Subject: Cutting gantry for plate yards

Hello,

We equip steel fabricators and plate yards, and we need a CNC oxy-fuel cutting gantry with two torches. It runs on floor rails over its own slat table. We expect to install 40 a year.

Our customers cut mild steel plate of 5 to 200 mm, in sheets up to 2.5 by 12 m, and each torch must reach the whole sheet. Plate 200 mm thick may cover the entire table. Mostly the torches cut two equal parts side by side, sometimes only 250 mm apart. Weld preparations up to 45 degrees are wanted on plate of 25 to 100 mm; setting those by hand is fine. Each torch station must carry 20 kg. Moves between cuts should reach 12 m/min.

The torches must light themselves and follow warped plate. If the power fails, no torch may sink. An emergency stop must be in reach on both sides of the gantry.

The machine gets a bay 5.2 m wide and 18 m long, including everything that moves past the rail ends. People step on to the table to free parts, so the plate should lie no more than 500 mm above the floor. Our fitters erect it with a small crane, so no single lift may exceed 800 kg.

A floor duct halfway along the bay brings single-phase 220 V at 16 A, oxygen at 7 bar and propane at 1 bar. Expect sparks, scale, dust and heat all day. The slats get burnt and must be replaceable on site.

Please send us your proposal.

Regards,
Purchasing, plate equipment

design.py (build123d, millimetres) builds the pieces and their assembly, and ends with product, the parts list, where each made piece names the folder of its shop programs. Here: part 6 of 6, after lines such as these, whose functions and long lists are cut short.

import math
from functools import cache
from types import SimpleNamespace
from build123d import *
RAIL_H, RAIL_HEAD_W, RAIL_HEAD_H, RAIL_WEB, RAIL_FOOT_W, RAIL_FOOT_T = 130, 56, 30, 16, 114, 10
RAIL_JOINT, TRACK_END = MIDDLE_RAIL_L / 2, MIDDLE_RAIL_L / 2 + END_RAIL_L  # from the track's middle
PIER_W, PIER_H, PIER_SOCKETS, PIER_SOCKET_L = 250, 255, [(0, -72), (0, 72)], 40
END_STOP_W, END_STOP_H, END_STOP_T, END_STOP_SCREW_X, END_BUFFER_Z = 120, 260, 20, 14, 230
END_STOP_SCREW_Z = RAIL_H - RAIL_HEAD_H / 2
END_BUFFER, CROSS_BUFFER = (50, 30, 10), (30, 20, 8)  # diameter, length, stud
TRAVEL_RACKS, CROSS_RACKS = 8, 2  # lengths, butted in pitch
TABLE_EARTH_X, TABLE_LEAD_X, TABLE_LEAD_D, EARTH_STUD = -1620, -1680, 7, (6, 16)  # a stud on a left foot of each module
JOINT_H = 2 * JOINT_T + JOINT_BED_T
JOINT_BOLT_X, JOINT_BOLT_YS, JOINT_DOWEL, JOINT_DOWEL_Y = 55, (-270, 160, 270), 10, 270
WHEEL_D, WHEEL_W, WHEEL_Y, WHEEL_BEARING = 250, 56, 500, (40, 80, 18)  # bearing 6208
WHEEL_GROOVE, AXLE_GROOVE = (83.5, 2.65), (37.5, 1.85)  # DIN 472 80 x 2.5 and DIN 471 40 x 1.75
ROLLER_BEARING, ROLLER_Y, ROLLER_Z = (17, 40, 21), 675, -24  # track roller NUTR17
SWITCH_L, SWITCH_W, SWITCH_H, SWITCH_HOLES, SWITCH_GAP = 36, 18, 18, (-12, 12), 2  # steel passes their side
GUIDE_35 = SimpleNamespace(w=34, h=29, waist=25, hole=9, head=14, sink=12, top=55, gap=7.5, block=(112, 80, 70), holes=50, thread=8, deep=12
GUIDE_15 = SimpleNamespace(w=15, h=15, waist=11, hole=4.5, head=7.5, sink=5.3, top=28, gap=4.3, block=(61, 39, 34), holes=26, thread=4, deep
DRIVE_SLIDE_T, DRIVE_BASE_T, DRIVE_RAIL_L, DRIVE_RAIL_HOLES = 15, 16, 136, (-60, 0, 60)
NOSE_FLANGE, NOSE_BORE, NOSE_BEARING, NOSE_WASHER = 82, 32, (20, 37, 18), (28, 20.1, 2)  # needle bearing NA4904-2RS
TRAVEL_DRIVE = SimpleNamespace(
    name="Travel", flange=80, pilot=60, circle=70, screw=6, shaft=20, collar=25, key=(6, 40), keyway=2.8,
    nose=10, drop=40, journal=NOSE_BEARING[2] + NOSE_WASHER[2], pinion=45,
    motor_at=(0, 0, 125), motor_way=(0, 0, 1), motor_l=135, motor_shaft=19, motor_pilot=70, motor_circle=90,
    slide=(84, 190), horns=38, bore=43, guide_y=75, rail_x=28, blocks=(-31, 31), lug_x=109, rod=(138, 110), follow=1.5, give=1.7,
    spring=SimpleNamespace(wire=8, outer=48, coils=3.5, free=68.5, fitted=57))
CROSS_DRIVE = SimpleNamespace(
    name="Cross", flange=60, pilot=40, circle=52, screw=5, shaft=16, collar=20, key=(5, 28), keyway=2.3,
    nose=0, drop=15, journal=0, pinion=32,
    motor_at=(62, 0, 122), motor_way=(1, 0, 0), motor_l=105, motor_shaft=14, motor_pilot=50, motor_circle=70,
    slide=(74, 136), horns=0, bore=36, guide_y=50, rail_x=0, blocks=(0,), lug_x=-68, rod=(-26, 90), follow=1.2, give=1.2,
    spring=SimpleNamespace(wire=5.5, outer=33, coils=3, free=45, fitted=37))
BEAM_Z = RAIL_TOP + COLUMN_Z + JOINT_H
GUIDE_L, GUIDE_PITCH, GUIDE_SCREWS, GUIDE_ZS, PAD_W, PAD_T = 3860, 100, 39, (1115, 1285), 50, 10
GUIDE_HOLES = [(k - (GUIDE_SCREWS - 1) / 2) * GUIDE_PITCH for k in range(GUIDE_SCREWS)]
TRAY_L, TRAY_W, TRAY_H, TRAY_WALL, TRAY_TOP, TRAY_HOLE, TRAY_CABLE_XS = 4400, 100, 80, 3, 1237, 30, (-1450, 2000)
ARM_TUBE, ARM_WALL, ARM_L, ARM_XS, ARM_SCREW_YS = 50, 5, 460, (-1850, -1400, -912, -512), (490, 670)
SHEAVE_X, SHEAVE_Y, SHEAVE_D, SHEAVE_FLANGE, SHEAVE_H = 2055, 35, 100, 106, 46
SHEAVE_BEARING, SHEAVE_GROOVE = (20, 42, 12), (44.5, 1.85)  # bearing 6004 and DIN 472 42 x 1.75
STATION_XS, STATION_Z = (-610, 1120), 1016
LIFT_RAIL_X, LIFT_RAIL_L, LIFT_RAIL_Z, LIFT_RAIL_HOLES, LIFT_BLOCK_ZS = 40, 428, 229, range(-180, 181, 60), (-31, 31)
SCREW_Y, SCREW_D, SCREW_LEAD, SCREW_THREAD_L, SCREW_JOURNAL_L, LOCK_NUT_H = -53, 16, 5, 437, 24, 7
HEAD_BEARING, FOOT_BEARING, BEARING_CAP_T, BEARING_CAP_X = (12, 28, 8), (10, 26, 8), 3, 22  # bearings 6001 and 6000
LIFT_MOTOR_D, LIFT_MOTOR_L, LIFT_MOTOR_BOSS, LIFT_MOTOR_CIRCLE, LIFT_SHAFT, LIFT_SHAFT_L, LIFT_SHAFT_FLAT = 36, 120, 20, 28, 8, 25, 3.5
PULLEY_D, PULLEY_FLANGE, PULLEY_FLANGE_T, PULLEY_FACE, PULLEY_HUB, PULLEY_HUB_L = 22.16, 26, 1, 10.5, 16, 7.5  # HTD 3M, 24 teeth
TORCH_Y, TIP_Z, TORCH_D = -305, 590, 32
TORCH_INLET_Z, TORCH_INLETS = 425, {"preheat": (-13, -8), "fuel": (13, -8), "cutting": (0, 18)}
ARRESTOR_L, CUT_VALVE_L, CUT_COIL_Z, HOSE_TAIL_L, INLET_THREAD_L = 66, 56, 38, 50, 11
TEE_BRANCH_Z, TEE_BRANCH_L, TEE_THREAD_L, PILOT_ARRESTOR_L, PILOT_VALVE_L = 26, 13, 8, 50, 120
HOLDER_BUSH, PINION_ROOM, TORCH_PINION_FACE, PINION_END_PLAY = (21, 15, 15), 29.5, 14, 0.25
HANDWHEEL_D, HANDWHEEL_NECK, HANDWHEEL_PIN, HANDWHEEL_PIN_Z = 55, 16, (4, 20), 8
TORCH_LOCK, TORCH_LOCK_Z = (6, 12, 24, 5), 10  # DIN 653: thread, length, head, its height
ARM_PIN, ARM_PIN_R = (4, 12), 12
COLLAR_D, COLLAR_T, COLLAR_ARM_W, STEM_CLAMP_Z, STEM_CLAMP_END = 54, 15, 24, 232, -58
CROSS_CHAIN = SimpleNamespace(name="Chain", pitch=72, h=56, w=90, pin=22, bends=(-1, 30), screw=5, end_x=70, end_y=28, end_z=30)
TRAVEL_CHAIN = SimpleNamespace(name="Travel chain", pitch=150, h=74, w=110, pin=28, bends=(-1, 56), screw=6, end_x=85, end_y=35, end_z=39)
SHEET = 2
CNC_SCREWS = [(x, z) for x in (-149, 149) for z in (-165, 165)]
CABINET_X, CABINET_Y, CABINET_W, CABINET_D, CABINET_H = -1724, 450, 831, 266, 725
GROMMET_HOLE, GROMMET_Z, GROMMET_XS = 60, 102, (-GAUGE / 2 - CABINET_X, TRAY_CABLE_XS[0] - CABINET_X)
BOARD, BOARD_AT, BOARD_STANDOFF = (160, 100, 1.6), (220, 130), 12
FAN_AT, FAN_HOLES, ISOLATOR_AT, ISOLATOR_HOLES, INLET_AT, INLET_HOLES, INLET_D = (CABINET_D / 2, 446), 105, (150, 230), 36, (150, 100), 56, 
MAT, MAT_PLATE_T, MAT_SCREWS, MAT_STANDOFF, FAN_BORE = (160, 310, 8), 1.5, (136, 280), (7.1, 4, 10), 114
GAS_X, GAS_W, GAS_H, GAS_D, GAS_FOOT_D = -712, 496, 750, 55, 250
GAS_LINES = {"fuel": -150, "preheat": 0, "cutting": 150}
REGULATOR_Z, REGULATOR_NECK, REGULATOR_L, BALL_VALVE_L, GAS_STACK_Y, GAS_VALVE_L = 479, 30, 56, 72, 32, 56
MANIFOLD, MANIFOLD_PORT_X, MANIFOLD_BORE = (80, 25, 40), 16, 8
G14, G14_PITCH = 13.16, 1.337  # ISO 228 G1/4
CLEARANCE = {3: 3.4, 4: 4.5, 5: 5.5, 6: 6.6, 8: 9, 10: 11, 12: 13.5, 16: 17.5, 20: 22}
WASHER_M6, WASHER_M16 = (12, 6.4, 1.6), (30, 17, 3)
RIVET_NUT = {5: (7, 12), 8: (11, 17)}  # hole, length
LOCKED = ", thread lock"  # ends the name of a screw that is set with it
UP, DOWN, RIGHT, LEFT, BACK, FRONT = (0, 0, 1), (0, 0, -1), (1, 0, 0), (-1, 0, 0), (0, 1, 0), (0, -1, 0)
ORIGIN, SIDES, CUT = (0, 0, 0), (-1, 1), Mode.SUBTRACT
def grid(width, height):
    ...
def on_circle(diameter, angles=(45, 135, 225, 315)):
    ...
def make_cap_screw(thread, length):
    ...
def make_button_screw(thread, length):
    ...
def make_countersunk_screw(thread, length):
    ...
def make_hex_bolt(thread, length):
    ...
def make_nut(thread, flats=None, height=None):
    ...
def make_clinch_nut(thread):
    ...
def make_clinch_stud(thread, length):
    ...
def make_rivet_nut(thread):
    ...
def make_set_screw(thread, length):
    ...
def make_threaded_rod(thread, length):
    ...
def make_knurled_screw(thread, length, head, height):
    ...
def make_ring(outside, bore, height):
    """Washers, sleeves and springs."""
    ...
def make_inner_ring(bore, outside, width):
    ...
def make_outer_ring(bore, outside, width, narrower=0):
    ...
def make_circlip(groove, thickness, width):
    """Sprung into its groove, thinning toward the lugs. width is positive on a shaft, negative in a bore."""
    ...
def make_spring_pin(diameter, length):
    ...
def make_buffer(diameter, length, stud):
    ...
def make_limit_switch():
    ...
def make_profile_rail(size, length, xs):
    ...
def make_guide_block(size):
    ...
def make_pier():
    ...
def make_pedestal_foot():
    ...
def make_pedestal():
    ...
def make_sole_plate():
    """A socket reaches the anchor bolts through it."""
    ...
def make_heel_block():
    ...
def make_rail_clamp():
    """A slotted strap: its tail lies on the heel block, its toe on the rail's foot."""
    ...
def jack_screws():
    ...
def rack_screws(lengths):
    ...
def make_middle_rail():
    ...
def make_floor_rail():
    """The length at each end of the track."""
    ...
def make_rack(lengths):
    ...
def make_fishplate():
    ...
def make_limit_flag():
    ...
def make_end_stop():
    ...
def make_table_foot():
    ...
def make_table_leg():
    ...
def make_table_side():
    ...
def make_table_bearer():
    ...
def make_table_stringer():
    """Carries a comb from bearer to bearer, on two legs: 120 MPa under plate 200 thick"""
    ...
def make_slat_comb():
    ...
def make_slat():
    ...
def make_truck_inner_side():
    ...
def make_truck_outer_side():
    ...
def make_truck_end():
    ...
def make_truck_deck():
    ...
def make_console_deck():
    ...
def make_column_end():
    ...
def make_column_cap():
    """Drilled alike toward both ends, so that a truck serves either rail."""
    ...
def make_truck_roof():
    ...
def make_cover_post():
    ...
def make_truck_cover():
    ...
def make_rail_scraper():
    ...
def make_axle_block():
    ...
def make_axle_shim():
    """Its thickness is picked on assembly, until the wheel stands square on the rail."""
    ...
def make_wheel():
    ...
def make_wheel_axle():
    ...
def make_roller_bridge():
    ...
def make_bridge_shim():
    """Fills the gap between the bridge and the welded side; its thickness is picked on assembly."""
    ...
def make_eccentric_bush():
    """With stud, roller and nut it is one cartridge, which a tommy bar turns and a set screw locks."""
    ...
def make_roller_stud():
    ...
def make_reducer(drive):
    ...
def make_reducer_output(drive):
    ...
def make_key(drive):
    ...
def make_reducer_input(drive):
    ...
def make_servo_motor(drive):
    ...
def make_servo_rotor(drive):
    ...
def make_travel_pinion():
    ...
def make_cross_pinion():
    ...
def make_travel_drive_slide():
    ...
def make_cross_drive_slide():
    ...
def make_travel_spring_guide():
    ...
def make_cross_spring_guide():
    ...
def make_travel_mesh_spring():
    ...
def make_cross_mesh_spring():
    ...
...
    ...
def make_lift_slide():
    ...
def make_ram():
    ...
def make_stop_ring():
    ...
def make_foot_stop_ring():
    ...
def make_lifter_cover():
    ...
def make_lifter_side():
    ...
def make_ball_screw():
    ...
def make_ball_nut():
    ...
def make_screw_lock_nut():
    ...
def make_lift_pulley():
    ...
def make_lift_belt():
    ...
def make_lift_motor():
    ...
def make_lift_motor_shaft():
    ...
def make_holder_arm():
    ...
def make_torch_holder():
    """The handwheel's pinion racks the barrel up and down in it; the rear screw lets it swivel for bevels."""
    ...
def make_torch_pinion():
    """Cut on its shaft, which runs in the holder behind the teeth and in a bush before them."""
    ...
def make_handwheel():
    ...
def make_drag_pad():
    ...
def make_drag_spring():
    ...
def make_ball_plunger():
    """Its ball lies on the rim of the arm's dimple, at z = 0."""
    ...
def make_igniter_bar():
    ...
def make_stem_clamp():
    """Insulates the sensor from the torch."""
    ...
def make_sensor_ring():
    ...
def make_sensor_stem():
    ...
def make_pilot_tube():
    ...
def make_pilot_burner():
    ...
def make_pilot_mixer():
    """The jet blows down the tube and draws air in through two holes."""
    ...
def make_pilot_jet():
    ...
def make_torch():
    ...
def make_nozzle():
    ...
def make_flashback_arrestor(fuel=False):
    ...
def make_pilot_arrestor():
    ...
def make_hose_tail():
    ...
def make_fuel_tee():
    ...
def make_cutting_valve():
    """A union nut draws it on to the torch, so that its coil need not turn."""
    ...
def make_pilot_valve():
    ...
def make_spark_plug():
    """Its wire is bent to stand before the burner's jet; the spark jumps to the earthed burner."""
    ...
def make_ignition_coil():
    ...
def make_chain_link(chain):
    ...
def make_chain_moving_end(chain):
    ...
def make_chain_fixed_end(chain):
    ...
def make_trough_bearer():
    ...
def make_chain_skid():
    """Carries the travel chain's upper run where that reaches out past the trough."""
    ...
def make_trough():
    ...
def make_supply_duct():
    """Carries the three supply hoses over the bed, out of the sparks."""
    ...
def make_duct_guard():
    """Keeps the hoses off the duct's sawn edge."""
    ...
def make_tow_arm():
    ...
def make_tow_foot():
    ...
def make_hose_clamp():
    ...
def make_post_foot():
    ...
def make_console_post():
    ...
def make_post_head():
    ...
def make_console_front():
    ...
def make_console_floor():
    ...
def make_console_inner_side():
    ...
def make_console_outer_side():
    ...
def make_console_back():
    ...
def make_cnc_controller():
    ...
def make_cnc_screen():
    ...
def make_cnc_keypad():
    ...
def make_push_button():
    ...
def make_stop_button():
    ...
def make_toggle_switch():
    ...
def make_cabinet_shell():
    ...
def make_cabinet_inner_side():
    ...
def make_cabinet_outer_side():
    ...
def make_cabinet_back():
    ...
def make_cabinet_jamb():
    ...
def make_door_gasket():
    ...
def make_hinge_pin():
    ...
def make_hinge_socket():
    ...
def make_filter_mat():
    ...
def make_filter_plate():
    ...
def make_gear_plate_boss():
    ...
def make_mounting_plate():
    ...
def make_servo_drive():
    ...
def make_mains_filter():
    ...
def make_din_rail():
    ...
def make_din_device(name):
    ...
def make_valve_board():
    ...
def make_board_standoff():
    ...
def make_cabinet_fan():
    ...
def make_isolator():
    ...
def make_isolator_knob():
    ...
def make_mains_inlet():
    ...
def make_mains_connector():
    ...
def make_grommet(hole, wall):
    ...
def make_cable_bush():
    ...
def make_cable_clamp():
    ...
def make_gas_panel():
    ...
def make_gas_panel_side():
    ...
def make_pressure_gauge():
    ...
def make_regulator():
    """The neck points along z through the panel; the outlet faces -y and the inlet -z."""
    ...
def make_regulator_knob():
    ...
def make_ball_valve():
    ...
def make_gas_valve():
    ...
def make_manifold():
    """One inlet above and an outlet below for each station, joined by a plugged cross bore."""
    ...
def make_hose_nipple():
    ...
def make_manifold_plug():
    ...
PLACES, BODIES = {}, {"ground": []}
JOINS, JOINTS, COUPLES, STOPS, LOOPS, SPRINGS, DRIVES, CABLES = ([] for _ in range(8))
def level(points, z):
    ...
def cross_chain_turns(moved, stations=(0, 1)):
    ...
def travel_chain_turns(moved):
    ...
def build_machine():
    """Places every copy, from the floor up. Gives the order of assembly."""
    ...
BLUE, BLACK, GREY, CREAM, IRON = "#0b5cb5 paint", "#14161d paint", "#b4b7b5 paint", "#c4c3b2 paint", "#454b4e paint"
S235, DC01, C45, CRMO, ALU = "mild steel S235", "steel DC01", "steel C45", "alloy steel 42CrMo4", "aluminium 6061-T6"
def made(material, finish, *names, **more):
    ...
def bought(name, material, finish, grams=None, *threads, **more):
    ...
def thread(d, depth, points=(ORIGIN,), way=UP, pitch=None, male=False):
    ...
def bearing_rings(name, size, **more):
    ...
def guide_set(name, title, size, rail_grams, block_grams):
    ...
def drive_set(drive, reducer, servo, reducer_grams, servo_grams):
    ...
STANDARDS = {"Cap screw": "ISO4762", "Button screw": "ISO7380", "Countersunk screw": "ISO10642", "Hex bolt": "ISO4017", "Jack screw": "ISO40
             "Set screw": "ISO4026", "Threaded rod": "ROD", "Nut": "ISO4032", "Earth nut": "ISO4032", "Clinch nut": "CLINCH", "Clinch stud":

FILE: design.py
def list_pieces():
    chains = {CROSS_CHAIN.name: "cable drag chain 44 x 74, pitch 72, radius 145, with end brackets", TRAVEL_CHAIN.name: "cable drag chain 62 x 94, pitch 150, radius 160, with end brackets"}
    screw = "ball screw and nut 16 x 5, thread 437 long, 13.5 kN"
    motor = "planetary gear motor 36 mm, 24 V 30 W, 420 rpm, 0.8 N m, with encoder and 1.4 N m holding brake"
    torch = "oxy-fuel machine cutting torch, barrel 32 with module 1 teeth, left-hand fuel inlet, with nozzle"
    cnc = "CNC cutting controller 24 V 40 W, 10.4 inch screen, keypad and USB"
    isolator = "isolator switch 230 V 25 A, 2-pole"
    ranges = {"Fuel": "for fuel gas, 0 to 1.6 bar", "Oxygen": "cleaned for oxygen, 0 to 10 bar"}
    ports = thread(REGULATOR_NECK, 18, pitch=1.5, male=True) + thread(G14, 11, [(0, -28, SHEET - GAS_STACK_Y)], BACK) + thread(G14, 11, [(0, 0, -REGULATOR_L)])
    union = thread(16, INLET_THREAD_L + 1, pitch=1.5)

    def jack_threads(start, end):
        return thread(10, RAIL_FOOT_T, [(x, y) for x, y in jack_screws() if start < y < end])

    def spigot(*points):
        return thread(16, INLET_THREAD_L, points, pitch=1.5, male=True)

    fasteners = {name: {"bought": f"{STANDARDS[kind]} {size}", "finish": "zinc steel" if kind in ("Jack screw", "Threaded rod", "Washer", "Earth nut", "Clinch nut", "Clinch stud", "Clinch standoff") else "blackened steel"}
                 for name in PLACES for kind, _, size in [name.removesuffix(LOCKED).rpartition(" ")] if kind in STANDARDS}
    return {
        **made(S235, BLUE, "Truck inner side", "Truck outer side", "Truck end", "Truck deck", "Console deck", "Column end", "Column cap", "Truck roof", "Cover post", "Axle block",
               "Drive ledge", "Supply duct", "Tow arm", "Tow foot", "Beam front", "Beam plate", "Beam rib", "Beam end", "Guide pad", "Beam foot", "Beam gusset", "Outrigger", "Cross stop", "Post foot"),
        **made(S235, IRON, "Pedestal", "Pedestal foot", "Sole plate", "Chain skid", "Trough bearer", "Table foot", "Table leg", "Table side", "Table bearer", "Table stringer", "End stop"),
        **made(S235, "#6a564b steel", "Slat"),
        **made(S235, "#8c8378 steel", "Slat comb"),
        **made(S235, BLACK, "Heel block", "Chain tray", "Console post", "Post head", "Chain arm"),
        **made(S235, "zinc steel", "Rail clamp", "Limit flag", "Band clamp"),
        **made(S235, "blackened steel", "Fishplate", "Roller bridge", "Travel drive base", "Spring lug", "Cross flag", "Sheave block", "Band bracket",
               "Bearing cap", "Lift motor plate", "Ram"),
        **made(S235, GREY, "Gear plate boss"),
        **made(C45, "bright steel", "Wheel axle", "Sheave axle", "Torch pinion"),
        **made(C45, "blackened steel", "Eccentric bush", "Roller stud", "Drive nose", "Band sheave", "Sheave spacer", "Travel spring guide", "Cross spring guide"),
        **made(CRMO, "bright steel", "Wheel", "Travel pinion", "Cross pinion"),
        **made("spring steel", "blackened steel", "Travel mesh spring", "Cross mesh spring", "Drag spring"),
        **made("stainless steel 304", "stainless steel", "Rail scraper", "Sensor ring", "Sensor stem"),
        **made(DC01, BLUE, "Truck cover"),
        **made(DC01, BLACK, "Drive hood", "Lifter cover", "Lifter side"),
        **made(DC01, CREAM, "Console front", "Console floor", "Console inner side", "Console outer side", "Console back"),
        **made(DC01, GREY, "Cabinet shell", "Cabinet inner side", "Cabinet outer side", "Cabinet jamb", "Cabinet back", "Gas panel", "Gas panel side"),
        **made("galvanised steel DX51D", "zinc steel", "Mounting plate", "Filter plate", "Trough", "Bridge shim", "Axle shim"),
        **made(ALU, "#17181d anodised aluminium", "Carriage plate", "Carriage cheek", "Cheek brace", "Cross drive base", "Lifter back", "Lifter foot"),
        **made(ALU, "aluminium", "Band pad", "Spacing rod", "Lifter head", "Lift slide", "Holder arm", "Torch holder", "Igniter bar"),
        **made("phenolic laminate", "#cfd2d0 plastic", "Stem clamp", "Drag pad"),
        **made("rubber NBR", "black rubber", "Stop ring", "Foot stop ring"),
        **made("brass C260", "brass", "Pilot tube"),
        **made("brass C360", "brass", "Pilot burner", "Pilot mixer", "Manifold"),
        **made("FR4", "green plastic", "Valve board"),
        "Pier": bought("precast concrete pier block 250 x 250 x 255, with two cast-in steel sockets M16", "concrete", "#8d8576 paint", 38000, thread(16, PIER_SOCKET_L, level(PIER_SOCKETS, PIER_H), DOWN, 2)),
        "Floor rail": bought("machine rail 38 kg/m, 5100 long, head ground, web and foot drilled", C45, "#74777e steel", None, jack_threads(RAIL_JOINT, TRACK_END),
                             thread(12, 30, [(s * END_STOP_SCREW_X, TRACK_END, END_STOP_SCREW_Z) for s in SIDES], FRONT, 1.75)),
        "Middle rail": bought("machine rail 38 kg/m, 5000 long, head ground, web and foot drilled", C45, "#74777e steel", None, jack_threads(-RAIL_JOINT, RAIL_JOINT)),
        "Pad bedding": bought("steel-filled epoxy levelling putty, 0.6 kg", "epoxy resin", "dark grey plastic", 550),
        "Joint bedding": bought("steel-filled epoxy levelling putty, 0.4 kg", "epoxy resin", "dark grey plastic", 360),
        **{f"{axis} rack": bought(f"gear rack module 2, 25 x 25, case-hardened, grade 7, set of {lengths} lengths of 1885", "case-hardening steel 16MnCr5", "blackened steel", None,
                                  thread(8, 14, [(0, y) for y in rack_screws(lengths)], RIGHT)) for axis, lengths in (("Travel", TRAVEL_RACKS), ("Cross", CROSS_RACKS))},
        "End buffer": bought("rubber stop buffer 50 x 30, stud M10", "rubber NR", "black rubber", 95, thread(10, 15, way=DOWN, male=True)),
        "Cross buffer": bought("rubber stop buffer 30 x 20, stud M8", "rubber NR", "black rubber", 28, thread(8, 12, way=DOWN, male=True)),
        "Limit switch": bought("inductive limit switch 24 V, normally closed, senses steel 4 from its side, 18 x 18 x 36", "PBT", "orange plastic", 25, thread(4, 12, [(x, 0) for x in SWITCH_HOLES])),
        **bearing_rings("Wheel bearing", "sealed ball bearing 6208-2RS, 40 x 80 x 18, 29 kN", material="bearing steel", finish="bright steel"),
        **bearing_rings("Side roller", "yoke track roller bearing NUTR17, 17 x 40 x 21, 18.5 kN", material="bearing steel", finish="bright steel"),
        **bearing_rings("Nose bearing", "sealed needle bearing NA4904-2RS, 20 x 37 x 18, 17 kN", material="bearing steel", finish="bright steel"),
        **bearing_rings("Sheave bearing", "BEARING 6004"),
        **bearing_rings("Head bearing", "BEARING 6001"),
        **bearing_rings("Foot bearing", "BEARING 6000"),
        "Wheel circlip": bought("bore circlip DIN 472 80 x 2.5, groove 83.5 x 2.65", "spring steel", "blackened steel", 24),
        "Axle circlip": bought("shaft circlip DIN 471 40 x 1.75, groove 37.5 x 1.85", "spring steel", "blackened steel", 6),
        "Sheave circlip": bought("bore circlip DIN 472 42 x 1.75, groove 44.5 x 1.85", "spring steel", "blackened steel", 5.4),
        **{f"Rivet nut M{d}": bought(f"flush blind rivet nut M{d}", "steel", "zinc steel", None, thread(d, length)) for d, (_, length) in RIVET_NUT.items()},
        "Earth stud": bought("weld stud ISO 13918 M6 x 16", S235, "bright steel", None, thread(*EARTH_STUD, male=True)),
        "Nose washer": bought("support washer DIN 988 20 x 28 x 2", "spring steel", "bright steel"),
        "Pinion washer": bought("large washer 6.6 x 30 x 2", "steel", "zinc steel"),
        "Dowel": bought("slotted spring pin ISO 8752 10 x 40", "spring steel", "blackened steel"),
        "Arm pin": bought("slotted spring pin ISO 8752 4 x 12", "spring steel", "blackened steel"),
        "Ball plunger": bought("press-in spring ball plunger 12 x 16, ball 10, 30 to 55 N", "stainless steel", "stainless steel"),
        **guide_set("Cross", "profile rail and carriage 35, 3860 long, drilled to order at 100, 49.5 kN", GUIDE_35, 24300, 1450),
        **guide_set("Drive", "profile rail and carriage 15, standard, 136 long, 11.4 kN", GUIDE_15, 200, 180),
        **guide_set("Lift", "profile rail and carriage 15, standard, 428 long, 11.4 kN", GUIDE_15, 620, 180),
        **drive_set(TRAVEL_DRIVE, "planetary reducer 80, 30:1, 110 N m nominal and 176 peak, long shaft, low backlash", "AC servo motor 80, 220 V 750 W, 2.4 N m, 3000 rpm, absolute encoder", 3200, 2900),
        **drive_set(CROSS_DRIVE, "right-angle planetary reducer 60, 30:1, 44 N m nominal and 70 peak, output on taper rollers for 4 kN, low backlash", "AC servo motor 60, 220 V 400 W, 1.27 N m, 3000 rpm, absolute encoder", 2000, 1300),
        "Steel band": bought("hardened steel drive band 40 x 0.15", "spring steel", "stainless steel", flexible=True),
        "Height controller": bought("capacitive torch height controller 24 V 150 W, with motor bridge", "aluminium", BLACK, 700),
        "Ball screw": bought(screw, "bearing steel", "bright steel", 680, thread(12, 10, [(0, 0, SCREW_THREAD_L + SCREW_JOURNAL_L - 10)], pitch=1, male=True)),
        "Ball nut": bought(screw, "bearing steel", "grey steel", 220),
        "Screw lock nut": bought("bearing lock nut M12 x 1", "steel", "blackened steel", None, thread(12, LOCK_NUT_H, pitch=1)),
        "Lift pulley": bought("timing pulley HTD 3M, 24 teeth, 9 mm belt, bore 8", "aluminium", "aluminium", None, thread(4, 4, [(LIFT_SHAFT / 2, 0, PULLEY_HUB_L / 2)], RIGHT)),
        "Lift belt": bought("timing belt HTD 177-3M-9", "rubber CR", "black rubber", flexible=True),
        "Lift motor": bought(motor, "steel", "zinc steel", 560, thread(3, 8, on_circle(LIFT_MOTOR_CIRCLE))),
        "Lift motor shaft": bought(motor, "steel", "bright steel", 35),
        "Torch": bought(torch, "brass", "brass", 1600, spigot(*level(TORCH_INLETS.values(), TORCH_INLET_Z))),
        "Nozzle": bought(torch, "copper", "chrome", 60),
        "Handwheel": bought("knurled handwheel 55, bore 12, cross-drilled", "aluminium", "aluminium"),
        "Handwheel pin": bought("slotted spring pin ISO 8752 4 x 20", "spring steel", "blackened steel"),
        "Holder bush": bought("sintered bronze bush 15 x 21 x 15", "sintered bronze", "bronze"),
        "Torch lock screw": bought("knurled thumb screw DIN 653 M6 x 12, brass tip", "steel", "zinc steel", None, thread(*TORCH_LOCK[:2], way=DOWN, male=True)),
        "Flashback arrestor": bought("oxygen flashback arrestor ISO 5175 with check valve, M16 x 1.5", "brass", "brass", 130, union, spigot((0, 0, ARRESTOR_L))),
        "Fuel arrestor": bought("fuel gas flashback arrestor ISO 5175 with check valve, M16 x 1.5 left-hand", "brass", "brass", 130, union, spigot((0, 0, ARRESTOR_L))),
        "Pilot arrestor": bought("fuel gas flashback arrestor ISO 5175 with check valve and hose tail, M12 x 1 left-hand", "brass", "brass", 60, thread(12, TEE_THREAD_L + 1, pitch=1)),
        "Pilot jet": bought("gas jet M5, 0.30 mm", "brass", "brass", None, thread(5, 4, way=DOWN, male=True)),
        "Hose tail": bought("hose tail with union nut M16 x 1.5", "brass", "brass", None, union),
        "Fuel tee": bought("hose tee with union nut M16 x 1.5 left-hand", "brass", "brass", None, union, thread(12, TEE_THREAD_L, [(TEE_BRANCH_L, 0, TEE_BRANCH_Z)], RIGHT, 1, True)),
        "Cutting valve": bought("oxygen solenoid valve 24 V 8 W, closed at rest, 10 bar, with union nut", "brass", "black plastic", 280, union, spigot((0, 0, CUT_VALVE_L))),
        "Pilot valve": bought("fuel solenoid valve 24 V 4 W with cock, closed at rest, for tube 10", "brass", "nickel", 220),
        "Spark plug": bought("ignition electrode M10 x 1 with boot", "ceramic", "red plastic", 35, thread(10, COLLAR_T, pitch=1, male=True)),
        "Ignition coil": bought("spark igniter module 24 V 5 W, 15 kV", "PBT", "black plastic", 110),
        **{f"{name} {part}": bought(chain, "PA6-GF30", "#161a24 plastic") for name, chain in chains.items() for part in ("link", "moving end", "fixed end")},
        "Hose clamp": bought("split strain relief block for three hoses 16 and a cable 11", "PP", "black plastic"),
        "CNC controller": bought(cnc, "aluminium", "#1b1c21 plastic", 4200, thread(4, 7, CNC_SCREWS)),
        "CNC screen": bought(cnc, "glass", "#16252b plastic"),
        "CNC keypad": bought(cnc, "ABS", "#b9bcc0 plastic"),
        "Push button": bought("panel push button 22 mm, 24 V 3 A, 1 NO", "PA6", "black plastic", 25, thread(22, 14, way=DOWN, pitch=1.5, male=True)),
        "Emergency stop button": bought("emergency stop button 22 mm, 40 mm head, twist release, 2 NC", "PA6", "red plastic", 55, thread(22, 14, way=DOWN, pitch=1.5, male=True)),
        "Button nut": bought("panel nut M22 x 1.5", "PA6", "grey plastic", None, thread(22, 6, pitch=1.5)),
        "Toggle switch": bought("toggle switch M12, (on)-off-(on), SPDT, 10 A 250 V", "brass", "blackened steel", 25, thread(12, 11, [(0, 0, -SHEET)], pitch=0.75, male=True)),
        "Toggle nut": bought("panel nut M12 x 0.75", "brass", "nickel", None, thread(12, 2.5, pitch=0.75)),
        "Servo drive": bought("AC servo drive 220 V 750 W, 5 A, 15 A peak, with dynamic brake, closed at rest", "aluminium", "dark grey plastic", 1500),
        "Mains filter": bought("mains filter 250 V 20 A", "steel", "zinc steel", 500),
        "DIN rail": bought("top-hat rail EN 60715 35 x 7.5", "steel", "zinc steel"),
        "Breaker": bought("circuit breaker 230 V C16, 2-pole, clips on DIN rail", "PA6", "white plastic", 220),
        "Contactor": bought("contactor 230 V 25 A, coil 24 V, with mirror contact, clips on DIN rail", "PA6", "grey plastic", 380),
        "Power supply": bought("power supply 230 V to 24 V 480 W, 20 A, clips on DIN rail", "aluminium", "aluminium", 1500),
        "DC contactor": bought("contactor 24 V DC 20 A, 3-pole, coil 24 V, with mirror contact, clips on DIN rail", "PA6", "grey plastic", 380),
        "Fuse block": bought("fuse terminal block 24 V, 8 ways, with fuses 5 x 20 of 0.5 to 8 A, clips on DIN rail", "PA6", "black plastic", 150),
        "Safety relay": bought("emergency stop safety relay 24 V, two channels, monitored reset, 3 NO of 6 A, clips on DIN rail", "PA6", "yellow plastic", 350),
        "Terminal strip": bought("double-deck terminal strip, 64 ways, 24 A, clips on DIN rail", "PA6", "grey plastic", 420),
        "Board standoff": bought("hexagon standoff M3 x 12, male and female", "brass", "brass", None, thread(3, 6, way=DOWN, male=True), thread(3, 8, [(0, 0, BOARD_STANDOFF)], DOWN)),
        "Cabinet fan": bought("fan 120 x 25, 24 V 4 W", "PBT", "black plastic", 160, thread(4, 10, grid(FAN_HOLES, FAN_HOLES), DOWN)),
        "Isolator": bought(isolator, "PA6", "black plastic", 150, thread(4, 10, grid(ISOLATOR_HOLES, ISOLATOR_HOLES), DOWN)),
        "Isolator knob": bought("push-on switch knob, square 6", "PA6", "red plastic"),
        "Mains inlet": bought("panel inlet IEC 60309 230 V 16 A, 2P+E", "PA6", "#1c55b8 plastic", 160, thread(4, 10, grid(INLET_HOLES, INLET_HOLES), DOWN)),
        "Mains connector": bought("cable connector IEC 60309 230 V 16 A, 2P+E, with cord grip", "PA6", "#1c55b8 plastic", 150),
        "Filter mat": bought("filter mat G3, 160 x 310 x 8", "felt", "white plastic", 10),
        "Door gasket": bought("self-adhesive EPDM foam strip 19 x 3", "foam", "black rubber"),
        **{f"Hinge {half}": bought(f"weld-on lift-off hinge 12, half with the {half}", S235, GREY) for half in ("pin", "socket")},
        "Grommet": bought("rubber grommet for hole 60, bore 52", "rubber EPDM", "black rubber"),
        "Tray grommet": bought("rubber grommet for hole 30, bore 22", "rubber EPDM", "black rubber"),
        "Cable bush": bought("push-in rubber cable bush for hole 60", "rubber EPDM", "black rubber"),
        "Duct guard": bought("push-in rubber edge grommet for square tube 60 x 4", "rubber EPDM", "black rubber"),
        "Cable clamp": bought("strain relief strap 20 to 52, on a post with thread M6", "PA6", "black plastic", None, thread(6, 16)),
        **{f"{kind} gauge": bought(f"panel pressure gauge 63 with front flange, {span}", "stainless steel", "chrome", 170) for kind, span in ranges.items()},
        **{f"{kind} regulator": bought(f"panel line regulator G1/4, {span}", "brass", "brass", 900, ports) for kind, span in ranges.items()},
        "Regulator nut": bought("panel nut M30 x 1.5", "PA6", "black plastic", None, thread(REGULATOR_NECK, 8, pitch=1.5)),
        "Regulator knob": bought("push-on regulator knob 54", "ABS", "black plastic"),
        "Ball valve": bought("mini ball valve G1/4 with strainer and hose tail", "brass", "nickel", 110, thread(G14, 10, way=DOWN, male=True)),
        "Gas valve": bought("gas solenoid valve G1/4, 24 V 8 W, closed at rest, 10 bar", "brass", "brass", 320, thread(G14, 9, male=True), thread(G14, 9, [(0, 0, -GAS_VALVE_L)], DOWN, male=True)),
        "Hose nipple": bought("hose nipple G1/4", "brass", "brass", None, thread(G14, 9, way=DOWN, male=True)),
        "Manifold plug": bought("screw plug DIN 908 G1/4", "brass", "brass", None, thread(G14, 9, way=DOWN, male=True)),
        **fasteners,
    }


def gas_flows():
    """Each gas through the panel, from its ball valve to a hose nipple, and through each torch, from its hose tail to the nozzle."""
    flows, level_z = [], BEAM_Z + ARM_TUBE + REGULATOR_Z
    for gas, x in GAS_LINES.items():
        medium = {"of": "propane", "bar": 1} if gas == "fuel" else {"of": "oxygen", "bar": 7}
        nipple = [GAS_X + x + MANIFOLD_PORT_X, CABINET_Y + GAS_STACK_Y, level_z - GAS_VALVE_L - MANIFOLD[2] - 56]
        flows.append({**medium, "in": [GAS_X + x, CABINET_Y + 126, level_z], "out": nipple, "bore": 5})
        (dx, dy), tail = TORCH_INLETS[gas], TIP_Z + TORCH_INLET_Z + ARRESTOR_L + HOSE_TAIL_L + CUT_VALVE_L * (gas == "cutting")
        flows.extend({**medium, "in": [at + dx, TORCH_Y + dy, tail - 4], "out": [at, TORCH_Y, TIP_Z + 4], "bore": 1.5} for at in STATION_XS)
    return flows


def cutting_show():
    def at(x, y, seconds):
        axes = {"travel": y, "cross": x, "spacing": 0, "left sheave": round(math.degrees(2 * x / SHEAVE_D))}
        return {"move": {**axes, **cross_chain_turns(x), **travel_chain_turns(y)}, "seconds": seconds, "steady": True}

    def lifting(z):
        return {"move": {"lift 1": z, "lift 2": z}, "seconds": 0.8}

    xs, ys = range(0, -301, -75), range(0, -601, -75)
    forth, back = [at(0, y, 0.1) for y in ys[1:]], [at(xs[-1], y, 0.1) for y in ys[-2::-1]]
    return [*forth, lifting(-125), *[at(x, ys[-1], 0.12) for x in xs[1:]], *back, *[at(x, 0, 0.12) for x in xs[-2::-1]], *forth, lifting(50)]


def copies(shape, piece):
    return [place * shape for place in PLACES[piece]]


if __name__ == "__main__":
    order = build_machine()
    assembly = Compound(children=[
        *copies(make_pedestal(), "Pedestal"),  # Pedestal
        *copies(make_pier(), "Pier"),  # Pier
        *copies(make_pedestal_foot(), "Pedestal foot"),  # Pedestal foot
        *copies(make_chain_skid(), "Chain skid"),  # Chain skid
        *copies(make_heel_block(), "Heel block"),  # Heel block
        *copies(make_hex_bolt(16, 40), "Hex bolt M16x40"),  # Hex bolt M16x40
        *copies(make_trough_bearer(), "Trough bearer"),  # Trough bearer
        *copies(make_sole_plate(), "Sole plate"),  # Sole plate
        *copies(make_hex_bolt(10, 30), "Jack screw M10x30"),  # Jack screw M10x30
        *copies(make_middle_rail(), "Middle rail"),  # Middle rail
        *copies(make_floor_rail(), "Floor rail"),  # Floor rail
        *copies(make_fishplate(), "Fishplate"),  # Fishplate
        *copies(make_cap_screw(10, 30), "Cap screw M10x30"),  # Cap screw M10x30
        *copies(make_rail_clamp(), "Rail clamp"),  # Rail clamp
        *copies(make_rack(TRAVEL_RACKS), "Travel rack"),  # Travel rack
        *copies(make_cap_screw(8, 25), "Cap screw M8x25"),  # Cap screw M8x25
        *copies(make_table_foot(), "Table foot"),  # Table foot
        *copies(make_table_leg(), "Table leg"),  # Table leg
        *copies(make_table_side(), "Table side"),  # Table side
        *copies(make_table_bearer(), "Table bearer"),  # Table bearer
        *copies(make_table_stringer(), "Table stringer"),  # Table stringer
        *copies(make_slat_comb(), "Slat comb"),  # Slat comb
        *copies(make_slat(), "Slat"),  # Slat
        *copies(make_clinch_stud(*EARTH_STUD), "Earth stud"),  # Earth stud
        *copies(make_truck_inner_side(), "Truck inner side"),  # Truck inner side
        *copies(make_axle_block(), "Axle block"),  # Axle block
        *copies(make_truck_outer_side(), "Truck outer side"),  # Truck outer side
        *copies(make_drive_ledge(), "Drive ledge"),  # Drive ledge
        *copies(make_truck_end(), "Truck end"),  # Truck end
        *copies(make_truck_deck(), "Truck deck"),  # Truck deck
        *copies(make_column_end(), "Column end"),  # Column end
        *copies(make_cover_post(), "Cover post"),  # Cover post
        *copies(make_console_deck(), "Console deck"),  # Console deck
        *copies(make_truck_roof(), "Truck roof"),  # Truck roof
        *copies(make_column_cap(), "Column cap"),  # Column cap
        *copies(make_wheel(), "Wheel"),  # Wheel
        *copies(make_inner_ring(*WHEEL_BEARING), "Wheel bearing inner ring"),  # Wheel bearing inner ring
        *copies(make_outer_ring(*WHEEL_BEARING), "Wheel bearing outer ring"),  # Wheel bearing outer ring
        *copies(make_circlip(WHEEL_GROOVE[0], 2.5, -7), "Wheel circlip"),  # Wheel circlip
        *copies(make_wheel_axle(), "Wheel axle"),  # Wheel axle
        *copies(make_axle_shim(), "Axle shim"),  # Axle shim
        *copies(make_circlip(AXLE_GROOVE[0], 1.75, 4.4), "Axle circlip"),  # Axle circlip
        *copies(make_cap_screw(12, 50), "Cap screw M12x50"),  # Cap screw M12x50
        *copies(make_roller_bridge(), "Roller bridge"),  # Roller bridge
        *copies(make_inner_ring(*ROLLER_BEARING), "Side roller inner ring"),  # Side roller inner ring
        *copies(make_outer_ring(*ROLLER_BEARING, 1), "Side roller outer ring"),  # Side roller outer ring
        *copies(make_roller_stud(), "Roller stud"),  # Roller stud
        *copies(make_ring(*WASHER_M16), "Washer M16"),  # Washer M16
        *copies(make_nut(16), "Nut M16"),  # Nut M16
        *copies(make_set_screw(6, 10), "Set screw M6x10"),  # Set screw M6x10
        *copies(make_eccentric_bush(), "Eccentric bush"),  # Eccentric bush
        *copies(make_set_screw(10, 16), "Set screw M10x16"),  # Set screw M10x16
        *copies(make_bridge_shim(), "Bridge shim"),  # Bridge shim
        *copies(make_hex_bolt(20, 30), "Hex bolt M20x30, thread lock"),  # Hex bolt M20x30, thread lock
        *copies(make_rail_scraper(), "Rail scraper"),  # Rail scraper
        *copies(make_ring(*WASHER_M6), "Washer M6"),  # Washer M6
        *copies(make_cap_screw(6, 10), "Cap screw M6x10, thread lock"),  # Cap screw M6x10, thread lock
        *copies(make_limit_switch(), "Limit switch"),  # Limit switch
        *copies(make_cap_screw(4, 16), "Cap screw M4x16"),  # Cap screw M4x16
        *copies(make_travel_drive_base(), "Travel drive base"),  # Travel drive base
        *copies(make_profile_rail(GUIDE_15, DRIVE_RAIL_L, DRIVE_RAIL_HOLES), "Drive rail"),  # Drive rail
        *copies(make_guide_block(GUIDE_15), "Drive guide block"),  # Drive guide block
        *copies(make_cap_screw(4, 20), "Cap screw M4x20, thread lock"),  # Cap screw M4x20, thread lock
        *copies(make_cap_screw(4, 18), "Cap screw M4x18, thread lock"),  # Cap screw M4x18, thread lock
        *copies(make_travel_drive_slide(), "Travel drive slide"),  # Travel drive slide
        *copies(make_drive_nose(), "Drive nose"),  # Drive nose
        *copies(make_inner_ring(*NOSE_BEARING), "Nose bearing inner ring"),  # Nose bearing inner ring
        *copies(make_outer_ring(*NOSE_BEARING, 1), "Nose bearing outer ring"),  # Nose bearing outer ring
        *copies(make_ring(*NOSE_WASHER), "Nose washer"),  # Nose washer
        *copies(make_reducer(TRAVEL_DRIVE), "Travel reducer"),  # Travel reducer
        *copies(make_reducer_output(TRAVEL_DRIVE), "Travel reducer output"),  # Travel reducer output
        *copies(make_reducer_input(TRAVEL_DRIVE), "Travel reducer input"),  # Travel reducer input
        *copies(make_cap_screw(6, 16), "Cap screw M6x16, thread lock"),  # Cap screw M6x16, thread lock
        *copies(make_servo_motor(TRAVEL_DRIVE), "Travel servo motor"),  # Travel servo motor
        *copies(make_servo_rotor(TRAVEL_DRIVE), "Travel servo rotor"),  # Travel servo rotor
        *copies(make_cap_screw(5, 16), "Cap screw M5x16"),  # Cap screw M5x16
        *copies(make_key(TRAVEL_DRIVE), "Travel key"),  # Travel key
        *copies(make_travel_pinion(), "Travel pinion"),  # Travel pinion
        *copies(make_ring(30, CLEARANCE[6], 2), "Pinion washer"),  # Pinion washer
        *copies(make_cap_screw(4, 20), "Cap screw M4x20"),  # Cap screw M4x20
        *copies(make_threaded_rod(8, 110), "Threaded rod M8x110, thread lock"),  # Threaded rod M8x110, thread lock
        *copies(make_nut(8), "Nut M8"),  # Nut M8
        *copies(make_travel_spring_guide(), "Travel spring guide"),  # Travel spring guide
        *copies(make_travel_mesh_spring(), "Travel mesh spring"),  # Travel mesh spring
        *copies(make_spring_lug(), "Spring lug"),  # Spring lug
        *copies(make_cap_screw(6, 30), "Cap screw M6x30, thread lock"),  # Cap screw M6x30, thread lock
        *copies(make_cap_screw(10, 35), "Cap screw M10x35, thread lock"),  # Cap screw M10x35, thread lock
        *copies(make_truck_cover(), "Truck cover"),  # Truck cover
        *copies(make_button_screw(6, 12), "Button screw M6x12"),  # Button screw M6x12
        *copies(make_end_stop(), "End stop"),  # End stop
        *copies(make_cap_screw(12, 35), "Cap screw M12x35"),  # Cap screw M12x35
        *copies(make_buffer(*END_BUFFER), "End buffer"),  # End buffer
        *copies(make_limit_flag(), "Limit flag"),  # Limit flag
        *copies(make_beam_plate(), "Beam plate"),  # Beam plate
        *copies(make_beam_front(), "Beam front"),  # Beam front
        *copies(make_beam_rib(), "Beam rib"),  # Beam rib
        *copies(make_beam_end(), "Beam end"),  # Beam end
        *copies(make_guide_pad(), "Guide pad"),  # Guide pad
        *copies(make_pad_bedding(), "Pad bedding"),  # Pad bedding
        *copies(make_countersunk_screw(6, 20), "Countersunk screw M6x20"),  # Countersunk screw M6x20
        *copies(make_joint_bedding(), "Joint bedding"),  # Joint bedding
        *copies(make_beam_foot(), "Beam foot"),  # Beam foot
        *copies(make_beam_gusset(), "Beam gusset"),  # Beam gusset
        *copies(make_cross_stop(), "Cross stop"),  # Cross stop
        *copies(make_outrigger(), "Outrigger"),  # Outrigger
        *copies(make_chain_tray(), "Chain tray"),  # Chain tray
        *copies(make_supply_duct(), "Supply duct"),  # Supply duct
        *copies(make_rivet_nut(8), "Rivet nut M8"),  # Rivet nut M8
        *copies(make_rivet_nut(5), "Rivet nut M5"),  # Rivet nut M5
        *copies(make_grommet(TRAY_HOLE, TRAY_WALL), "Tray grommet"),  # Tray grommet
        *copies(make_cable_bush(), "Cable bush"),  # Cable bush
        *copies(make_duct_guard(), "Duct guard"),  # Duct guard
        *copies(make_cap_screw(6, 20), "Cap screw M6x20"),  # Cap screw M6x20
        *copies(make_guide_block(GUIDE_35), "Cross guide block"),  # Cross guide block
        *copies(make_profile_rail(GUIDE_35, GUIDE_L, GUIDE_HOLES), "Cross rail"),  # Cross rail
        *copies(make_rack(CROSS_RACKS), "Cross rack"),  # Cross rack
        *copies(make_button_screw(8, 20), "Button screw M8x20"),  # Button screw M8x20
        *copies(make_buffer(*CROSS_BUFFER), "Cross buffer"),  # Cross buffer
        *copies(make_cap_screw(16, 40), "Cap screw M16x40"),  # Cap screw M16x40
        *copies(make_spring_pin(JOINT_DOWEL, JOINT_H), "Dowel"),  # Dowel
        *copies(make_carriage_plate(), "Carriage plate"),  # Carriage plate
        *copies(make_carriage_cheek(), "Carriage cheek"),  # Carriage cheek
        *copies(make_cap_screw(5, 25), "Cap screw M5x25"),  # Cap screw M5x25
        *copies(make_height_controller(), "Height controller"),  # Height controller
        *copies(make_cap_screw(4, 40), "Cap screw M4x40"),  # Cap screw M4x40
        *copies(make_cross_flag(), "Cross flag"),  # Cross flag
        *copies(make_cap_screw(8, 16), "Cap screw M8x16"),  # Cap screw M8x16
        *copies(make_band_pad(), "Band pad"),  # Band pad
        *copies(make_cap_screw(5, 20), "Cap screw M5x20"),  # Cap screw M5x20
        *copies(make_cross_drive_base(), "Cross drive base"),  # Cross drive base
        *copies(make_cross_drive_slide(), "Cross drive slide"),  # Cross drive slide
        *copies(make_reducer(CROSS_DRIVE), "Cross reducer"),  # Cross reducer
        *copies(make_reducer_output(CROSS_DRIVE), "Cross reducer output"),  # Cross reducer output
        *copies(make_reducer_input(CROSS_DRIVE), "Cross reducer input"),  # Cross reducer input
        *copies(make_cap_screw(5, 16), "Cap screw M5x16, thread lock"),  # Cap screw M5x16, thread lock
        *copies(make_servo_motor(CROSS_DRIVE), "Cross servo motor"),  # Cross servo motor
        *copies(make_servo_rotor(CROSS_DRIVE), "Cross servo rotor"),  # Cross servo rotor
        *copies(make_key(CROSS_DRIVE), "Cross key"),  # Cross key
        *copies(make_cross_pinion(), "Cross pinion"),  # Cross pinion
        *copies(make_threaded_rod(8, 90), "Threaded rod M8x90, thread lock"),  # Threaded rod M8x90, thread lock
        *copies(make_cross_mesh_spring(), "Cross mesh spring"),  # Cross mesh spring
        *copies(make_cross_spring_guide(), "Cross spring guide"),  # Cross spring guide
        *copies(make_cap_screw(4, 10), "Cap screw M4x10"),  # Cap screw M4x10
        *copies(make_drive_hood(), "Drive hood"),  # Drive hood
        *copies(make_button_screw(4, 8), "Button screw M4x8"),  # Button screw M4x8
        *copies(make_cheek_brace(), "Cheek brace"),  # Cheek brace
        *copies(make_spacing_rod(), "Spacing rod"),  # Spacing rod
        *copies(make_countersunk_screw(8, 20), "Countersunk screw M8x20"),  # Countersunk screw M8x20
        *copies(make_band_sheave(), "Band sheave"),  # Band sheave
        *copies(make_inner_ring(*SHEAVE_BEARING), "Sheave bearing inner ring"),  # Sheave bearing inner ring
        *copies(make_outer_ring(*SHEAVE_BEARING), "Sheave bearing outer ring"),  # Sheave bearing outer ring
        *copies(make_circlip(SHEAVE_GROOVE[0], 1.75, -4.1), "Sheave circlip"),  # Sheave circlip
        *copies(make_sheave_axle(), "Sheave axle"),  # Sheave axle
        *copies(make_sheave_spacer(), "Sheave spacer"),  # Sheave spacer
        *copies(make_sheave_block(), "Sheave block"),  # Sheave block
        *copies(make_threaded_rod(8, 65), "Threaded rod M8x65, thread lock"),  # Threaded rod M8x65, thread lock
        *copies(make_band_bracket(), "Band bracket"),  # Band bracket
        *copies(make_cap_screw(8, 20), "Cap screw M8x20"),  # Cap screw M8x20
        *copies(make_steel_band(), "Steel band"),  # Steel band
        *copies(make_lifter_back(), "Lifter back"),  # Lifter back
        *copies(make_profile_rail(GUIDE_15, LIFT_RAIL_L, LIFT_RAIL_HOLES), "Lift rail"),  # Lift rail
        *copies(make_guide_block(GUIDE_15), "Lift guide block"),  # Lift guide block
        *copies(make_cap_screw(4, 12), "Cap screw M4x12"),  # Cap screw M4x12
        *copies(make_lifter_head(), "Lifter head"),  # Lifter head
        *copies(make_inner_ring(*HEAD_BEARING), "Head bearing inner ring"),  # Head bearing inner ring
        *copies(make_outer_ring(*HEAD_BEARING), "Head bearing outer ring"),  # Head bearing outer ring
        *copies(make_bearing_cap(), "Bearing cap"),  # Bearing cap
        *copies(make_stop_ring(), "Stop ring"),  # Stop ring
        *copies(make_foot_stop_ring(), "Foot stop ring"),  # Foot stop ring
        *copies(make_ball_screw(), "Ball screw"),  # Ball screw
        *copies(make_ball_nut(), "Ball nut"),  # Ball nut
        *copies(make_screw_lock_nut(), "Screw lock nut"),  # Screw lock nut
        *copies(make_lift_slide(), "Lift slide"),  # Lift slide
        *copies(make_lifter_foot(), "Lifter foot"),  # Lifter foot
        *copies(make_inner_ring(*FOOT_BEARING), "Foot bearing inner ring"),  # Foot bearing inner ring
        *copies(make_outer_ring(*FOOT_BEARING), "Foot bearing outer ring"),  # Foot bearing outer ring
        *copies(make_cap_screw(4, 30), "Cap screw M4x30"),  # Cap screw M4x30
        *copies(make_lift_pulley(), "Lift pulley"),  # Lift pulley

        *copies(make_lift_belt(), "Lift belt"),  # Lift belt
        *copies(make_lift_motor_plate(), "Lift motor plate"),  # Lift motor plate
        *copies(make_lift_motor(), "Lift motor"),  # Lift motor
        *copies(make_lift_motor_shaft(), "Lift motor shaft"),  # Lift motor shaft
        *copies(make_cap_screw(3, 10), "Cap screw M3x10"),  # Cap screw M3x10
        *copies(make_set_screw(4, 5), "Set screw M4x5"),  # Set screw M4x5
        *copies(make_ram(), "Ram"),  # Ram
        *copies(make_cap_screw(5, 30), "Cap screw M5x30"),  # Cap screw M5x30
        *copies(make_lifter_cover(), "Lifter cover"),  # Lifter cover
        *copies(make_clinch_stud(6, 30), "Clinch stud M6x30"),  # Clinch stud M6x30
        *copies(make_lifter_side(), "Lifter side"),  # Lifter side
        *copies(make_band_clamp(), "Band clamp"),  # Band clamp
        *copies(make_cap_screw(6, 70), "Cap screw M6x70"),  # Cap screw M6x70
        *copies(make_ignition_coil(), "Ignition coil"),  # Ignition coil
        *copies(make_spring_pin(*ARM_PIN), "Arm pin"),  # Arm pin
        *copies(make_holder_arm(), "Holder arm"),  # Holder arm
        *copies(make_torch_holder(), "Torch holder"),  # Torch holder
        *copies(make_torch(), "Torch"),  # Torch
        *copies(make_nozzle(), "Nozzle"),  # Nozzle
        *copies(make_torch_pinion(), "Torch pinion"),  # Torch pinion
        *copies(make_ring(HOLDER_BUSH[0] + 0.04, *HOLDER_BUSH[1:]), "Holder bush"),  # Holder bush
        *copies(make_handwheel(), "Handwheel"),  # Handwheel
        *copies(make_spring_pin(*HANDWHEEL_PIN), "Handwheel pin"),  # Handwheel pin
        *copies(make_knurled_screw(*TORCH_LOCK), "Torch lock screw"),  # Torch lock screw
        *copies(make_drag_pad(), "Drag pad"),  # Drag pad
        *copies(make_drag_spring(), "Drag spring"),  # Drag spring
        *copies(make_set_screw(10, 8), "Set screw M10x8, thread lock"),  # Set screw M10x8, thread lock
        *copies(make_ball_plunger(), "Ball plunger"),  # Ball plunger
        *copies(make_flashback_arrestor(), "Flashback arrestor"),  # Flashback arrestor
        *copies(make_flashback_arrestor(fuel=True), "Fuel arrestor"),  # Fuel arrestor
        *copies(make_pilot_arrestor(), "Pilot arrestor"),  # Pilot arrestor
        *copies(make_hose_tail(), "Hose tail"),  # Hose tail
        *copies(make_fuel_tee(), "Fuel tee"),  # Fuel tee
        *copies(make_cutting_valve(), "Cutting valve"),  # Cutting valve
        *copies(make_stem_clamp(), "Stem clamp"),  # Stem clamp
        *copies(make_igniter_bar(), "Igniter bar"),  # Igniter bar
        *copies(make_spark_plug(), "Spark plug"),  # Spark plug
        *copies(make_pilot_tube(), "Pilot tube"),  # Pilot tube
        *copies(make_pilot_burner(), "Pilot burner"),  # Pilot burner
        *copies(make_pilot_mixer(), "Pilot mixer"),  # Pilot mixer
        *copies(make_pilot_jet(), "Pilot jet"),  # Pilot jet
        *copies(make_pilot_valve(), "Pilot valve"),  # Pilot valve
        *copies(make_sensor_ring(), "Sensor ring"),  # Sensor ring
        *copies(make_sensor_stem(), "Sensor stem"),  # Sensor stem
        *copies(make_set_screw(4, 8), "Set screw M4x8"),  # Set screw M4x8
        *copies(make_cap_screw(10, 120), "Cap screw M10x120"),  # Cap screw M10x120
        *copies(make_chain_arm(), "Chain arm"),  # Chain arm
        *copies(make_chain_moving_end(CROSS_CHAIN), "Chain moving end"),  # Chain moving end
        *copies(make_cap_screw(5, 10), "Cap screw M5x10"),  # Cap screw M5x10
        *copies(make_chain_link(CROSS_CHAIN), "Chain link"),  # Chain link
        *copies(make_chain_fixed_end(CROSS_CHAIN), "Chain fixed end"),  # Chain fixed end
        *copies(make_gas_panel(), "Gas panel"),  # Gas panel
        *copies(make_clinch_nut(3), "Clinch nut M3"),  # Clinch nut M3
        *copies(make_gas_panel_side(), "Gas panel side"),  # Gas panel side
        *copies(make_pressure_gauge(), "Fuel gauge"),  # Fuel gauge
        *copies(make_pressure_gauge(), "Oxygen gauge"),  # Oxygen gauge
        *copies(make_button_screw(3, 6), "Button screw M3x6"),  # Button screw M3x6
        *copies(make_regulator(), "Fuel regulator"),  # Fuel regulator
        *copies(make_regulator(), "Oxygen regulator"),  # Oxygen regulator
        *copies(make_nut(REGULATOR_NECK, 38, 8), "Regulator nut"),  # Regulator nut
        *copies(make_regulator_knob(), "Regulator knob"),  # Regulator knob
        *copies(make_ball_valve(), "Ball valve"),  # Ball valve
        *copies(make_gas_valve(), "Gas valve"),  # Gas valve
        *copies(make_manifold(), "Manifold"),  # Manifold
        *copies(make_manifold_plug(), "Manifold plug"),  # Manifold plug
        *copies(make_hose_nipple(), "Hose nipple"),  # Hose nipple
        *copies(make_hex_bolt(8, 16), "Hex bolt M8x16, thread lock"),  # Hex bolt M8x16, thread lock
        *copies(make_cabinet_shell(), "Cabinet shell"),  # Cabinet shell
        *copies(make_clinch_nut(4), "Clinch nut M4"),  # Clinch nut M4
        *copies(make_clinch_stud(6, 16), "Clinch stud M6x16"),  # Clinch stud M6x16
        *copies(make_nut(6), "Earth nut M6"),  # Earth nut M6
        *copies(make_gear_plate_boss(), "Gear plate boss"),  # Gear plate boss
        *copies(make_cabinet_inner_side(), "Cabinet inner side"),  # Cabinet inner side
        *copies(make_cabinet_outer_side(), "Cabinet outer side"),  # Cabinet outer side
        *copies(make_ring(*MAT_STANDOFF), "Clinch standoff M4x10"),  # Clinch standoff M4x10
        *copies(make_cabinet_jamb(), "Cabinet jamb"),  # Cabinet jamb
        *copies(make_hinge_pin(), "Hinge pin"),  # Hinge pin
        *copies(make_filter_mat(), "Filter mat"),  # Filter mat
        *copies(make_filter_plate(), "Filter plate"),  # Filter plate
        *copies(make_grommet(GROMMET_HOLE, SHEET), "Grommet"),  # Grommet
        *copies(make_cable_clamp(), "Cable clamp"),  # Cable clamp
        *copies(make_mounting_plate(), "Mounting plate"),  # Mounting plate
        *copies(make_servo_drive(), "Servo drive"),  # Servo drive
        *copies(make_mains_filter(), "Mains filter"),  # Mains filter
        *copies(make_din_rail(), "DIN rail"),  # DIN rail
        *copies(make_din_device("Breaker"), "Breaker"),  # Breaker
        *copies(make_din_device("Contactor"), "Contactor"),  # Contactor
        *copies(make_din_device("Power supply"), "Power supply"),  # Power supply
        *copies(make_din_device("DC contactor"), "DC contactor"),  # DC contactor
        *copies(make_din_device("Fuse block"), "Fuse block"),  # Fuse block
        *copies(make_din_device("Safety relay"), "Safety relay"),  # Safety relay
        *copies(make_din_device("Terminal strip"), "Terminal strip"),  # Terminal strip
        *copies(make_board_standoff(), "Board standoff"),  # Board standoff
        *copies(make_valve_board(), "Valve board"),  # Valve board
        *copies(make_cap_screw(6, 12), "Cap screw M6x12, thread lock"),  # Cap screw M6x12, thread lock
        *copies(make_cabinet_fan(), "Cabinet fan"),  # Cabinet fan
        *copies(make_isolator(), "Isolator"),  # Isolator
        *copies(make_mains_inlet(), "Mains inlet"),  # Mains inlet
        *copies(make_mains_connector(), "Mains connector"),  # Mains connector
        *copies(make_isolator_knob(), "Isolator knob"),  # Isolator knob
        *copies(make_cabinet_back(), "Cabinet back"),  # Cabinet back
        *copies(make_hinge_socket(), "Hinge socket"),  # Hinge socket
        *copies(make_door_gasket(), "Door gasket"),  # Door gasket
        *copies(make_button_screw(4, 10), "Button screw M4x10"),  # Button screw M4x10
        *copies(make_post_foot(), "Post foot"),  # Post foot
        *copies(make_console_post(), "Console post"),  # Console post
        *copies(make_post_head(), "Post head"),  # Post head
        *copies(make_hex_bolt(8, 16), "Hex bolt M8x16"),  # Hex bolt M8x16
        *copies(make_console_front(), "Console front"),  # Console front
        *copies(make_console_floor(), "Console floor"),  # Console floor
        *copies(make_clinch_nut(6), "Clinch nut M6"),  # Clinch nut M6
        *copies(make_console_outer_side(), "Console outer side"),  # Console outer side
        *copies(make_console_inner_side(), "Console inner side"),  # Console inner side
        *copies(make_cnc_controller(), "CNC controller"),  # CNC controller
        *copies(make_cnc_screen(), "CNC screen"),  # CNC screen
        *copies(make_cnc_keypad(), "CNC keypad"),  # CNC keypad
        *copies(make_push_button(), "Push button"),  # Push button
        *copies(make_nut(22, 27, 6), "Button nut"),  # Button nut
        *copies(make_toggle_switch(), "Toggle switch"),  # Toggle switch
        *copies(make_nut(12, 14, 2.5), "Toggle nut"),  # Toggle nut
        *copies(make_stop_button(), "Emergency stop button"),  # Emergency stop button
        *copies(make_console_back(), "Console back"),  # Console back
        *copies(make_trough(), "Trough"),  # Trough
        *copies(make_hose_clamp(), "Hose clamp"),  # Hose clamp
        *copies(make_tow_foot(), "Tow foot"),  # Tow foot
        *copies(make_tow_arm(), "Tow arm"),  # Tow arm
        *copies(make_chain_moving_end(TRAVEL_CHAIN), "Travel chain moving end"),  # Travel chain moving end
        *copies(make_cap_screw(6, 12), "Cap screw M6x12"),  # Cap screw M6x12
        *copies(make_chain_link(TRAVEL_CHAIN), "Travel chain link"),  # Travel chain link
        *copies(make_chain_fixed_end(TRAVEL_CHAIN), "Travel chain fixed end"),  # Travel chain fixed end
        *copies(make_cap_screw(6, 16), "Cap screw M6x16"),  # Cap screw M6x16
    ])

    product = {
        "name": "CNC oxy-fuel cutting gantry",
        "yearly": 40,
        "pieces": list_pieces(),
        "bodies": BODIES,
        "joins": JOINS,
        "joints": JOINTS,
        "stops": STOPS,
        "loops": LOOPS,
        "couples": COUPLES,
        "springs": SPRINGS,
        "drives": DRIVES,
        "tools": [{"on": f"Nozzle-{k + 1}", "at": [x, TORCH_Y, TIP_Z], "payload_kg": 20} for k, x in enumerate(STATION_XS)],
        # Supply rails
        #   220 V AC, 16 A: a lead 3 x 2.5 mm2 in the travel chain > inlet > isolator > breaker > filter > contactor > three servo drives; the breaker also feeds the 24 V supply.
        #   24 V DC, 20 A: supply > fuse block, with a fuse for each branch.
        #     Always on: CNC controller (3.15 A), fan (0.5 A), limit switches (0.5 A), the servo drives' inputs (1 A), safety relay and contactor coils (2 A).
        #     Through a pole each of the DC contactor: valve board (4 A), height controller 1 and 2 (8 A each, on cores of 1.5 mm2).
        #   Earth: from the inlet to a stud in the cabinet's floor, and from there to the mounting plate, the cabinet's back and the beam.
        #     A lead of 16 mm2 ties every table module to the earth bar that the mains lead starts from: the plate is the height sensors' return.
        # Drivers and inputs
        #   Left, right and cross servo (5 A, 15 A peak): a servo drive each, by a power cable 4 x 1.5 mm2 (d 9) and an encoder cable (d 7).
        #   Lift motor (2.8 A), its brake and encoder: the height controller's bridge and brake output (d 5); two limit switches on its inputs (d 3).
        #   Sensor ring: the height controller, by a coaxial lead (d 3). Travel and cross limit switches: CNC inputs on the terminal strip (d 4).
        #   Three gas valves (0.33 A each): valve board (d 5). Cutting valve, igniter and pilot valve: valve board > terminal strip > the station's cable (d 11).
        #   CNC controller, with its buttons and toggles: one cable to the terminal strip (d 11).
        # Emergency stop (category 0)
        #   Two buttons, with two NC contacts each (d 6), lie in series in both channels of the safety relay.
        #   Its first contact drops the contactor: the three servos go dead, and their drives' dynamic brakes close. Its second drops the DC contactor: both lift motors go dead, their spring
        #   brakes close, and all gas valves shut. Its third opens the CNC's stop input, which ends the program and clears the gas outputs.
        #   Releasing a button starts nothing: the relay closes only when the left desk button is pressed and let go, with both contactors' mirror contacts made.
        "cables": CABLES,
        "order": order,
        "show": cutting_show(),
        "carries": [{"on": [name for name in BODIES["ground"] if name.rpartition("-")[0] == "Slat"], "newtons": 614_000}],  # plate 200 thick all over the table
        "stands": False,
        # The piers are grouted to the floor and the trough's bearers anchored to it; the table's feet only stand on it
        "mounted": [name for name in BODIES["ground"] if name.rpartition("-")[0] in ("Pier", "Trough bearer", "Table foot")],
        # The dowels' holes are reamed once the gantry is square
        "tolerances": {"together": [["Column cap", "Beam foot"]]},
        "spec": {"grams": 6_450_000, "volts": 220, "watts": 3500, "flows": gas_flows(), "hot": {f"{piece}-{k}": 250 for piece in ("Nozzle", "Pilot burner") for k in (1, 2)}},
    }
